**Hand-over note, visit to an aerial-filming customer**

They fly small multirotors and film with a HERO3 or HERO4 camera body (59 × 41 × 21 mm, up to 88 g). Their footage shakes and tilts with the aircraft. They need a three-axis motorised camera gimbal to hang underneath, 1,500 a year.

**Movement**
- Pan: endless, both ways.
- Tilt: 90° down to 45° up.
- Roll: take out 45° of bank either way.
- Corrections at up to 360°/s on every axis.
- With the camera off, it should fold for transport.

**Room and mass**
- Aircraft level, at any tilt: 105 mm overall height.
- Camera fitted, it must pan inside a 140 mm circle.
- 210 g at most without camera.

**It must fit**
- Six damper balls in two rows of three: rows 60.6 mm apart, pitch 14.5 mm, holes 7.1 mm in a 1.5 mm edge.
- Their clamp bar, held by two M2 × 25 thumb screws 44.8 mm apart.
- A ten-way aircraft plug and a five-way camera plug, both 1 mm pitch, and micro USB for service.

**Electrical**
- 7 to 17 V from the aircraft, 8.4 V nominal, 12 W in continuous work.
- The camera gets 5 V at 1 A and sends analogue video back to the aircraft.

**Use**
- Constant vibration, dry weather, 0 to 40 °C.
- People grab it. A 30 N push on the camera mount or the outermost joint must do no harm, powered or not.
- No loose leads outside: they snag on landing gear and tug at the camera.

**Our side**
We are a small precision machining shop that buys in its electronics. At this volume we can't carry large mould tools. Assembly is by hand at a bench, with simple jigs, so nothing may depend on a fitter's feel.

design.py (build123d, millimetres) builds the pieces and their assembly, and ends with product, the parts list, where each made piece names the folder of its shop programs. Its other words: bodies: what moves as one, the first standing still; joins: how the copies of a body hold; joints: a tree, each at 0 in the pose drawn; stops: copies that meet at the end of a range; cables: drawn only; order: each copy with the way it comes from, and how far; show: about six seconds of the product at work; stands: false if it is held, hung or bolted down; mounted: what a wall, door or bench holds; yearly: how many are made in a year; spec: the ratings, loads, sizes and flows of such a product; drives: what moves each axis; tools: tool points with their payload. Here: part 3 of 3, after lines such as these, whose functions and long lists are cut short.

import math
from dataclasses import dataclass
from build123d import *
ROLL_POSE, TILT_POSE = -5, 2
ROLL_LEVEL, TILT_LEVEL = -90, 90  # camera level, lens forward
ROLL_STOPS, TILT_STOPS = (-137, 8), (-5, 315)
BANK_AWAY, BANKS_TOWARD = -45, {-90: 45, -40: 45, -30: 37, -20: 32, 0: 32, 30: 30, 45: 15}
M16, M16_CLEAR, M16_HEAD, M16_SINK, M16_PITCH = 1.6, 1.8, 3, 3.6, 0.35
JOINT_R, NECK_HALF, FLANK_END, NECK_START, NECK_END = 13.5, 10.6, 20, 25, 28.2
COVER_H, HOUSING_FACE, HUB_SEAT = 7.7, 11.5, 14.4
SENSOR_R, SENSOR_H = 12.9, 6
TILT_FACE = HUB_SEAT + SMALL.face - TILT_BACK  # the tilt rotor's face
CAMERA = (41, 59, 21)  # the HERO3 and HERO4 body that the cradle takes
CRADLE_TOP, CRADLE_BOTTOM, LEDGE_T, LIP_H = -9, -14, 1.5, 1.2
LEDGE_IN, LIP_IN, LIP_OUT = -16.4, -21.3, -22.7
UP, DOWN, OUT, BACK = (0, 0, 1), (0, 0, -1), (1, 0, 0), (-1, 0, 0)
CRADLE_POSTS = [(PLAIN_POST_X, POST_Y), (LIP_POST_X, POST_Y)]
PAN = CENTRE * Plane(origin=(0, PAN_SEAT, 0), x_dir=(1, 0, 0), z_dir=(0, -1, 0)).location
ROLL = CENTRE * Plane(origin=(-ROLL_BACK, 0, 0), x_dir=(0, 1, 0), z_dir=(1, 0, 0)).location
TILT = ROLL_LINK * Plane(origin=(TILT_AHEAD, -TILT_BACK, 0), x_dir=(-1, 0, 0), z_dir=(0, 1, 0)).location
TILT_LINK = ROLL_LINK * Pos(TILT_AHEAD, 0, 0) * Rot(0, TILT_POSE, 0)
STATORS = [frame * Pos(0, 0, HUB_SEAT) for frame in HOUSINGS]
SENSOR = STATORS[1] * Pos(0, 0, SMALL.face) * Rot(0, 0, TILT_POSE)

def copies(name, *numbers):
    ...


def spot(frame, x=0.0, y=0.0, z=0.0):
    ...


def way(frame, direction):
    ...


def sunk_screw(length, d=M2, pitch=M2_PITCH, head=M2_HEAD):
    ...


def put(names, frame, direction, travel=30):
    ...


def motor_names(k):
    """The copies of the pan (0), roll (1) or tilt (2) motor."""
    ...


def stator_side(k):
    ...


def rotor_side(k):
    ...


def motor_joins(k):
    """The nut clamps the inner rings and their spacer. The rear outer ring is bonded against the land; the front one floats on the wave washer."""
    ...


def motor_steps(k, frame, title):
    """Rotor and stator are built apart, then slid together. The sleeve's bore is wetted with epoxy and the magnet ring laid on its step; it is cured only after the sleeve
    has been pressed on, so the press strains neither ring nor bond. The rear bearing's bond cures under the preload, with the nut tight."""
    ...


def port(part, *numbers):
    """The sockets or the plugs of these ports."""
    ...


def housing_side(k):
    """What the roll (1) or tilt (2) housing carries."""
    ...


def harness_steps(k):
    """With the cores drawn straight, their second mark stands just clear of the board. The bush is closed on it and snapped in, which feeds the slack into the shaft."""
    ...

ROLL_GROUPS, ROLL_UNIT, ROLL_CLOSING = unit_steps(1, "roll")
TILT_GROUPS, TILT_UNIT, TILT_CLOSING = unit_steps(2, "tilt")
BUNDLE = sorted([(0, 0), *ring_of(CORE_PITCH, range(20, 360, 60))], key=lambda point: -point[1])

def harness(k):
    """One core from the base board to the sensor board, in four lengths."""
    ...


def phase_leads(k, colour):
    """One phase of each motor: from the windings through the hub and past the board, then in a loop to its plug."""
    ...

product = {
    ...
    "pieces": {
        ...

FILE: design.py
        # Every screw goes in with low-strength threadlocker, against the aircraft's vibration.
        "Hub screw": {"bought": "ISO4762 M1.6x4"}, "Board screw": {"bought": "ISO7045 M1.6x3"}, "Strap screw": {"bought": "ISO7045 M1.6x4"},
        "Cover screw": sunk_screw(12), "Foot screw": sunk_screw(10), "Neck screw": sunk_screw(8), "Box screw": sunk_screw(8), "Cradle screw": sunk_screw(8),
        "Arm screw": sunk_screw(6), "Floor screw": sunk_screw(4), "Lid screw": sunk_screw(5, M16, M16_PITCH, M16_HEAD),
    },
    "bodies": {
        "base": ["Base box-1", "Motor plate-1", *stator_side(0)],
        "pan link": [*rotor_side(0), "Slip ring rotor-1", "Pan arm-1", "Pan inlay-1", *copies("Arm screw", 1, 2, 3), *housing_side(1), *stator_side(1)],
        "roll link": [*rotor_side(1), "Harness bush-3", "Roll arm-1", "Roll inlay-1", *copies("Arm screw", 4, 5), "Floor screw-1", *housing_side(2), *stator_side(2)],
        "tilt link": [*rotor_side(2), "Harness bush-4", "Sensor cap-1", "Sensor board-1", "Sensor insulator-1", "Sensor lid-1", "Camera socket-1", "Cradle-1",
                      *port("socket", 6), *port("plug", 6), *copies("Floor screw", 2, 3, 4), *copies("Lid screw", 1, 2), *copies("Cradle screw", 1, 2)],
    },
    "joins": [
        *motor_joins(0), *motor_joins(1), *motor_joins(2),
        *[[f"Harness bush-{k}", seat, "snap"] for k, seat in enumerate([*copies("Drive board", 1, 2), *copies("Rotor cap", 1, 2)], 1)], ["Strap cushion-1", "Slip ring strap-1", "glue"],
        ["Pan inlay-1", "Pan arm-1", "glue"], ["Roll inlay-1", "Roll arm-1", "glue"], ["Sensor insulator-1", "Sensor board-1", "glue"],
        *[[f"Cover insulator-{k}", f"Housing cover-{k}", "glue"] for k in (1, 2)],
        ["Aircraft socket-1", "Base board-1", "solder"], ["Service socket-1", "Base board-1", "solder"], ["Camera socket-1", "Sensor board-1", "solder"],
        *[[socket, board, "solder"] for k, board in enumerate(["Base board-1", *copies("Drive board", 1, 1, 2, 2), "Sensor board-1"], 1) for socket in port("socket", k)],
        *[[f"Motor socket-{k}", board, "solder"] for k, board in enumerate(["Base board-1", *copies("Drive board", 1, 2)], 1)],
        *[[*pair, "press"] for k in range(1, 7) for pair in zip(port("plug", k), port("socket", k))], *[[f"Motor plug-{k}", f"Motor socket-{k}", "press"] for k in (1, 2, 3)],
    ],
    "joints": [
        {"name": "pan", "type": "hinge", "on": "base", "moves": "pan link", "at": spot(PAN), "axis": way(PAN, DOWN)},
        {"name": "roll", "type": "hinge", "on": "pan link", "moves": "roll link", "at": spot(STATORS[0]), "axis": [1, 0, 0], "range": [stop - ROLL_POSE for stop in ROLL_STOPS]},
        {"name": "tilt", "type": "hinge", "on": "roll link", "moves": "tilt link", "at": spot(STATORS[1]), "axis": way(TILT, UP), "range": [stop - TILT_POSE for stop in TILT_STOPS]},
    ],
    "stops": [
        *[{"joint": "roll", "at": stop - ROLL_POSE, "between": ["Flux sleeve-1", pin]} for stop, pin in zip(ROLL_STOPS, copies("Stop pin", 1, 2))],
        *[{"joint": "tilt", "at": stop - TILT_POSE, "between": ["Flux sleeve-2", "Stop pin-3"]} for stop in TILT_STOPS],
    ],
    # Direct drive. The speeds are those of a correction; the gimbal follows at 3 to 75 deg/s in pan and 2 to 25 deg/s in tilt.
    "drives": [
        {"joint": "pan", "by": ["Pan stator core-1", "Pan magnet ring-1"], "rated": 0.03, "peak": 0.055, "speed": 360, "brake": False},
        {"joint": "roll", "by": ["Stator core-1", "Magnet ring-1"], "rated": 0.02, "peak": 0.035, "speed": 360, "brake": False},
        {"joint": "tilt", "by": ["Stator core-2", "Magnet ring-2"], "rated": 0.02, "peak": 0.035, "speed": 360, "brake": False},
    ],
    # The camera rests on the cradle under a clamp bar and two M2 x 25 thumb screws; these and the six damper balls are accessories and left off
    # The empty cradle folds to the roll stop; with a camera on it the controller keeps to BANK_AWAY and BANKS_TOWARD.
    "tools": [{"on": "Cradle-1", "at": spot(TILT_LINK, LIP_IN + CAMERA[0] / 2, TILT_FACE + SENSOR_H + CAMERA[1] / 2, CRADLE_TOP + CAMERA[2] / 2), "payload_kg": 0.088}],

    # Rails: VBAT, 7 to 17 V (8.4 nominal), 2.8 A with all motors at their peak, from three pins of the aircraft socket through a 3 A fuse and two FETs, which block
    #   reversed polarity and switch on slowly, so that the leads don't ring; a 17 V suppressor clamps it. 3.3 V, 30 mA a board, from VBAT on each board:
    #   by a step-down converter on the base and drive boards, by a regulator on the sensor board. VCAM, 0.7 A (0.9 at 7 V), is the battery again, behind a fuse of its own.
    #   5 V, 1 A, for the camera alone: from VCAM by a converter beside its socket, on two contacts a pole. The converter limits at about 1.5 A, which is 1.3 A on VCAM,
    #   and starts again by itself after a short; no controller or sensor hangs on VCAM or 5 V.
    # The harness's cores and contacts bear 2 A each: red VBAT (1.5 A, three rings of the slip ring) and orange VCAM (two rings) each leave the base board through a 2 A fuse;
    #   two black for ground (2.4 A, four rings); white and grey are data, yellow is video. It runs through the slip ring and the pan arm to
    #   the roll board, through the roll shaft and arm to the tilt board, and through the tilt shaft to the sensor board.
    # All six ports have one pin-out. Power socket: 1 VBAT, 2 and 3 ground, 4 VCAM. Signal socket: 1 and 2 data, 3 video.
    # The service socket's two data lines pass a suppressor array, TPD2EUSB30, on their way to the controller.
    # In each shaft the cores twist between two bushes, which keep the twist off the plugs: 225 degrees at most, which takes 0.2 of their slack of 2.1 mm or more.
    # Pan motor: DRV8311 on the base board. Roll and tilt motors: DRV8311 on their drive boards. Each has a yellow, a green and a blue phase lead; 0.37 A at most in continuous work, 0.7 A at peak, tripping at 0.8 A;
    #   the current sense gives 1 V an ampere and reads to 1.4 A each way.
    # Encoders: a low-field MA710 on each of these three boards, beside the shaft's ring magnet, read by that board's controller; no cable.
    # Inertial sensor: ICM-20602 on the sensor board, read by the tilt board over the data lines.
    # There is no brake, fan or stop button: the controllers shut their drivers down on a stall, and the aircraft's switch cuts VBAT.
    "cables": [*[length for k in range(len(BUNDLE)) for length in harness(k)], *phase_leads(-1, "yellow"), *phase_leads(0, "green"), *phase_leads(1, "blue")],
    # Harnesses, motors and the slip ring come with their plugs on. Each plug is pressed in from the open side, before the cover goes on.
    # A harness is dropped through its shaft first. It has two marks, 23.6 apart; a bush is closed over each, with a drop of neutral-curing (alkoxy) silicone adhesive, and snapped in.
    # The sensor board is plugged in after that, on its service loop, and then laid down on its seats.
    "order": [
        *motor_steps(0, PAN, "pan"), *ROLL_GROUPS, *TILT_GROUPS,
        {"group": "sensor board", "steps": [
            {"put": ["Sensor board-1"]}, put(["Camera socket-1", *port("socket", 6)], SENSOR, DOWN, 10), put(port("plug", 6), SENSOR, DOWN, 10), put("Sensor insulator-1", SENSOR, UP, 10)]},
        {"group": "tilt unit", "steps": [
            *TILT_UNIT, put("Sensor cap-1", TILT, UP), put(copies("Floor screw", 2, 3, 4), TILT, UP), put("Harness bush-4", TILT, UP), put("@sensor board", TILT, UP),
            put("Sensor lid-1", TILT, UP), put(copies("Lid screw", 1, 2), TILT, UP), *harness_steps(2)]},
        {"group": "roll unit", "steps": [
            *ROLL_UNIT, put("Harness bush-3", ROLL, UP), *harness_steps(1), put("Roll arm-1", ROLL, UP), put([*copies("Arm screw", 4, 5), "Floor screw-1"], ROLL, UP),
            put("Roll inlay-1", ROLL, UP), put("@tilt unit", ROLL, UP, 60), *TILT_CLOSING]},
        {"group": "base board", "steps": [
            {"put": ["Base board-1"]}, put(["Aircraft socket-1", "Service socket-1"], PAN, UP, 10), put(["Motor socket-1", *port("socket", 1)], PAN, DOWN, 10)]},
        {"group": "slip ring", "steps": [{"put": ["Slip ring case-1", "Slip ring rotor-1"]}]},
        {"group": "strap", "steps": [{"put": ["Slip ring strap-1"]}, put("Strap cushion-1", PAN, UP, 10)]},
        {"put": ["Motor plate-1"]}, put("@pan motor", PAN, UP), put(motor_names(0)["screws"], PAN, DOWN), put("@base board", PAN, DOWN),
        put("@slip ring", PAN, DOWN), put("@strap", PAN, DOWN), put(copies("Strap screw", 1, 2), PAN, DOWN), put(["Motor plug-1", *port("plug", 1)], PAN, DOWN, 10),
        put("Base box-1", PAN, DOWN), put(copies("Box screw", 1, 2, 3, 4), PAN, DOWN),
        put("Pan arm-1", PAN, UP), put(copies("Arm screw", 1, 2, 3), PAN, UP), put("Pan inlay-1", PAN, UP), put("@roll unit", PAN, UP, 60), *ROLL_CLOSING,
        put("Cradle-1", TILT_LINK, DOWN), put(copies("Cradle screw", 1, 2), TILT_LINK, DOWN),
    ],
    "show": [
        {"move": {"roll": ROLL_LEVEL - ROLL_POSE, "tilt": TILT_LEVEL - TILT_POSE}, "seconds": 1.2},
        {"move": {"pan": 90, "tilt": TILT_LEVEL + 90 - TILT_POSE}, "seconds": 1},
        {"move": {"pan": 220, "tilt": TILT_LEVEL - 45 - TILT_POSE}, "seconds": 1.2},
        {"move": {"pan": 360, "roll": ROLL_LEVEL + BANK_AWAY - ROLL_POSE, "tilt": TILT_LEVEL - TILT_POSE}, "seconds": 1.2},
        {"move": {"roll": ROLL_LEVEL + BANKS_TOWARD[0] - ROLL_POSE}, "seconds": 0.9},
        {"move": {"roll": ROLL_LEVEL - ROLL_POSE}, "seconds": 0.6},
    ],
    "stands": False,
    "mounted": ["Base box-1"],
    # A hand pushes the cradle or the tilt housing with 30 N, which also turns roll and tilt against their stops.
    "spec": {"grams": 183, "volts": 8.4, "watts": 12, "mates": [["Cradle-1", "M2"]],
             "loads": [{"on": "Cradle-1", "newtons": 30, "way": way(TILT_LINK, DOWN), "at": spot(TILT_LINK, *CRADLE_POSTS[0], CRADLE_TOP)},
                       {"on": "Housing cover-2", "newtons": 30, "way": way(TILT, (0, 1, 0)), "at": spot(TILT, z=COVER_H / 2, y=-JOINT_R)}]},
}
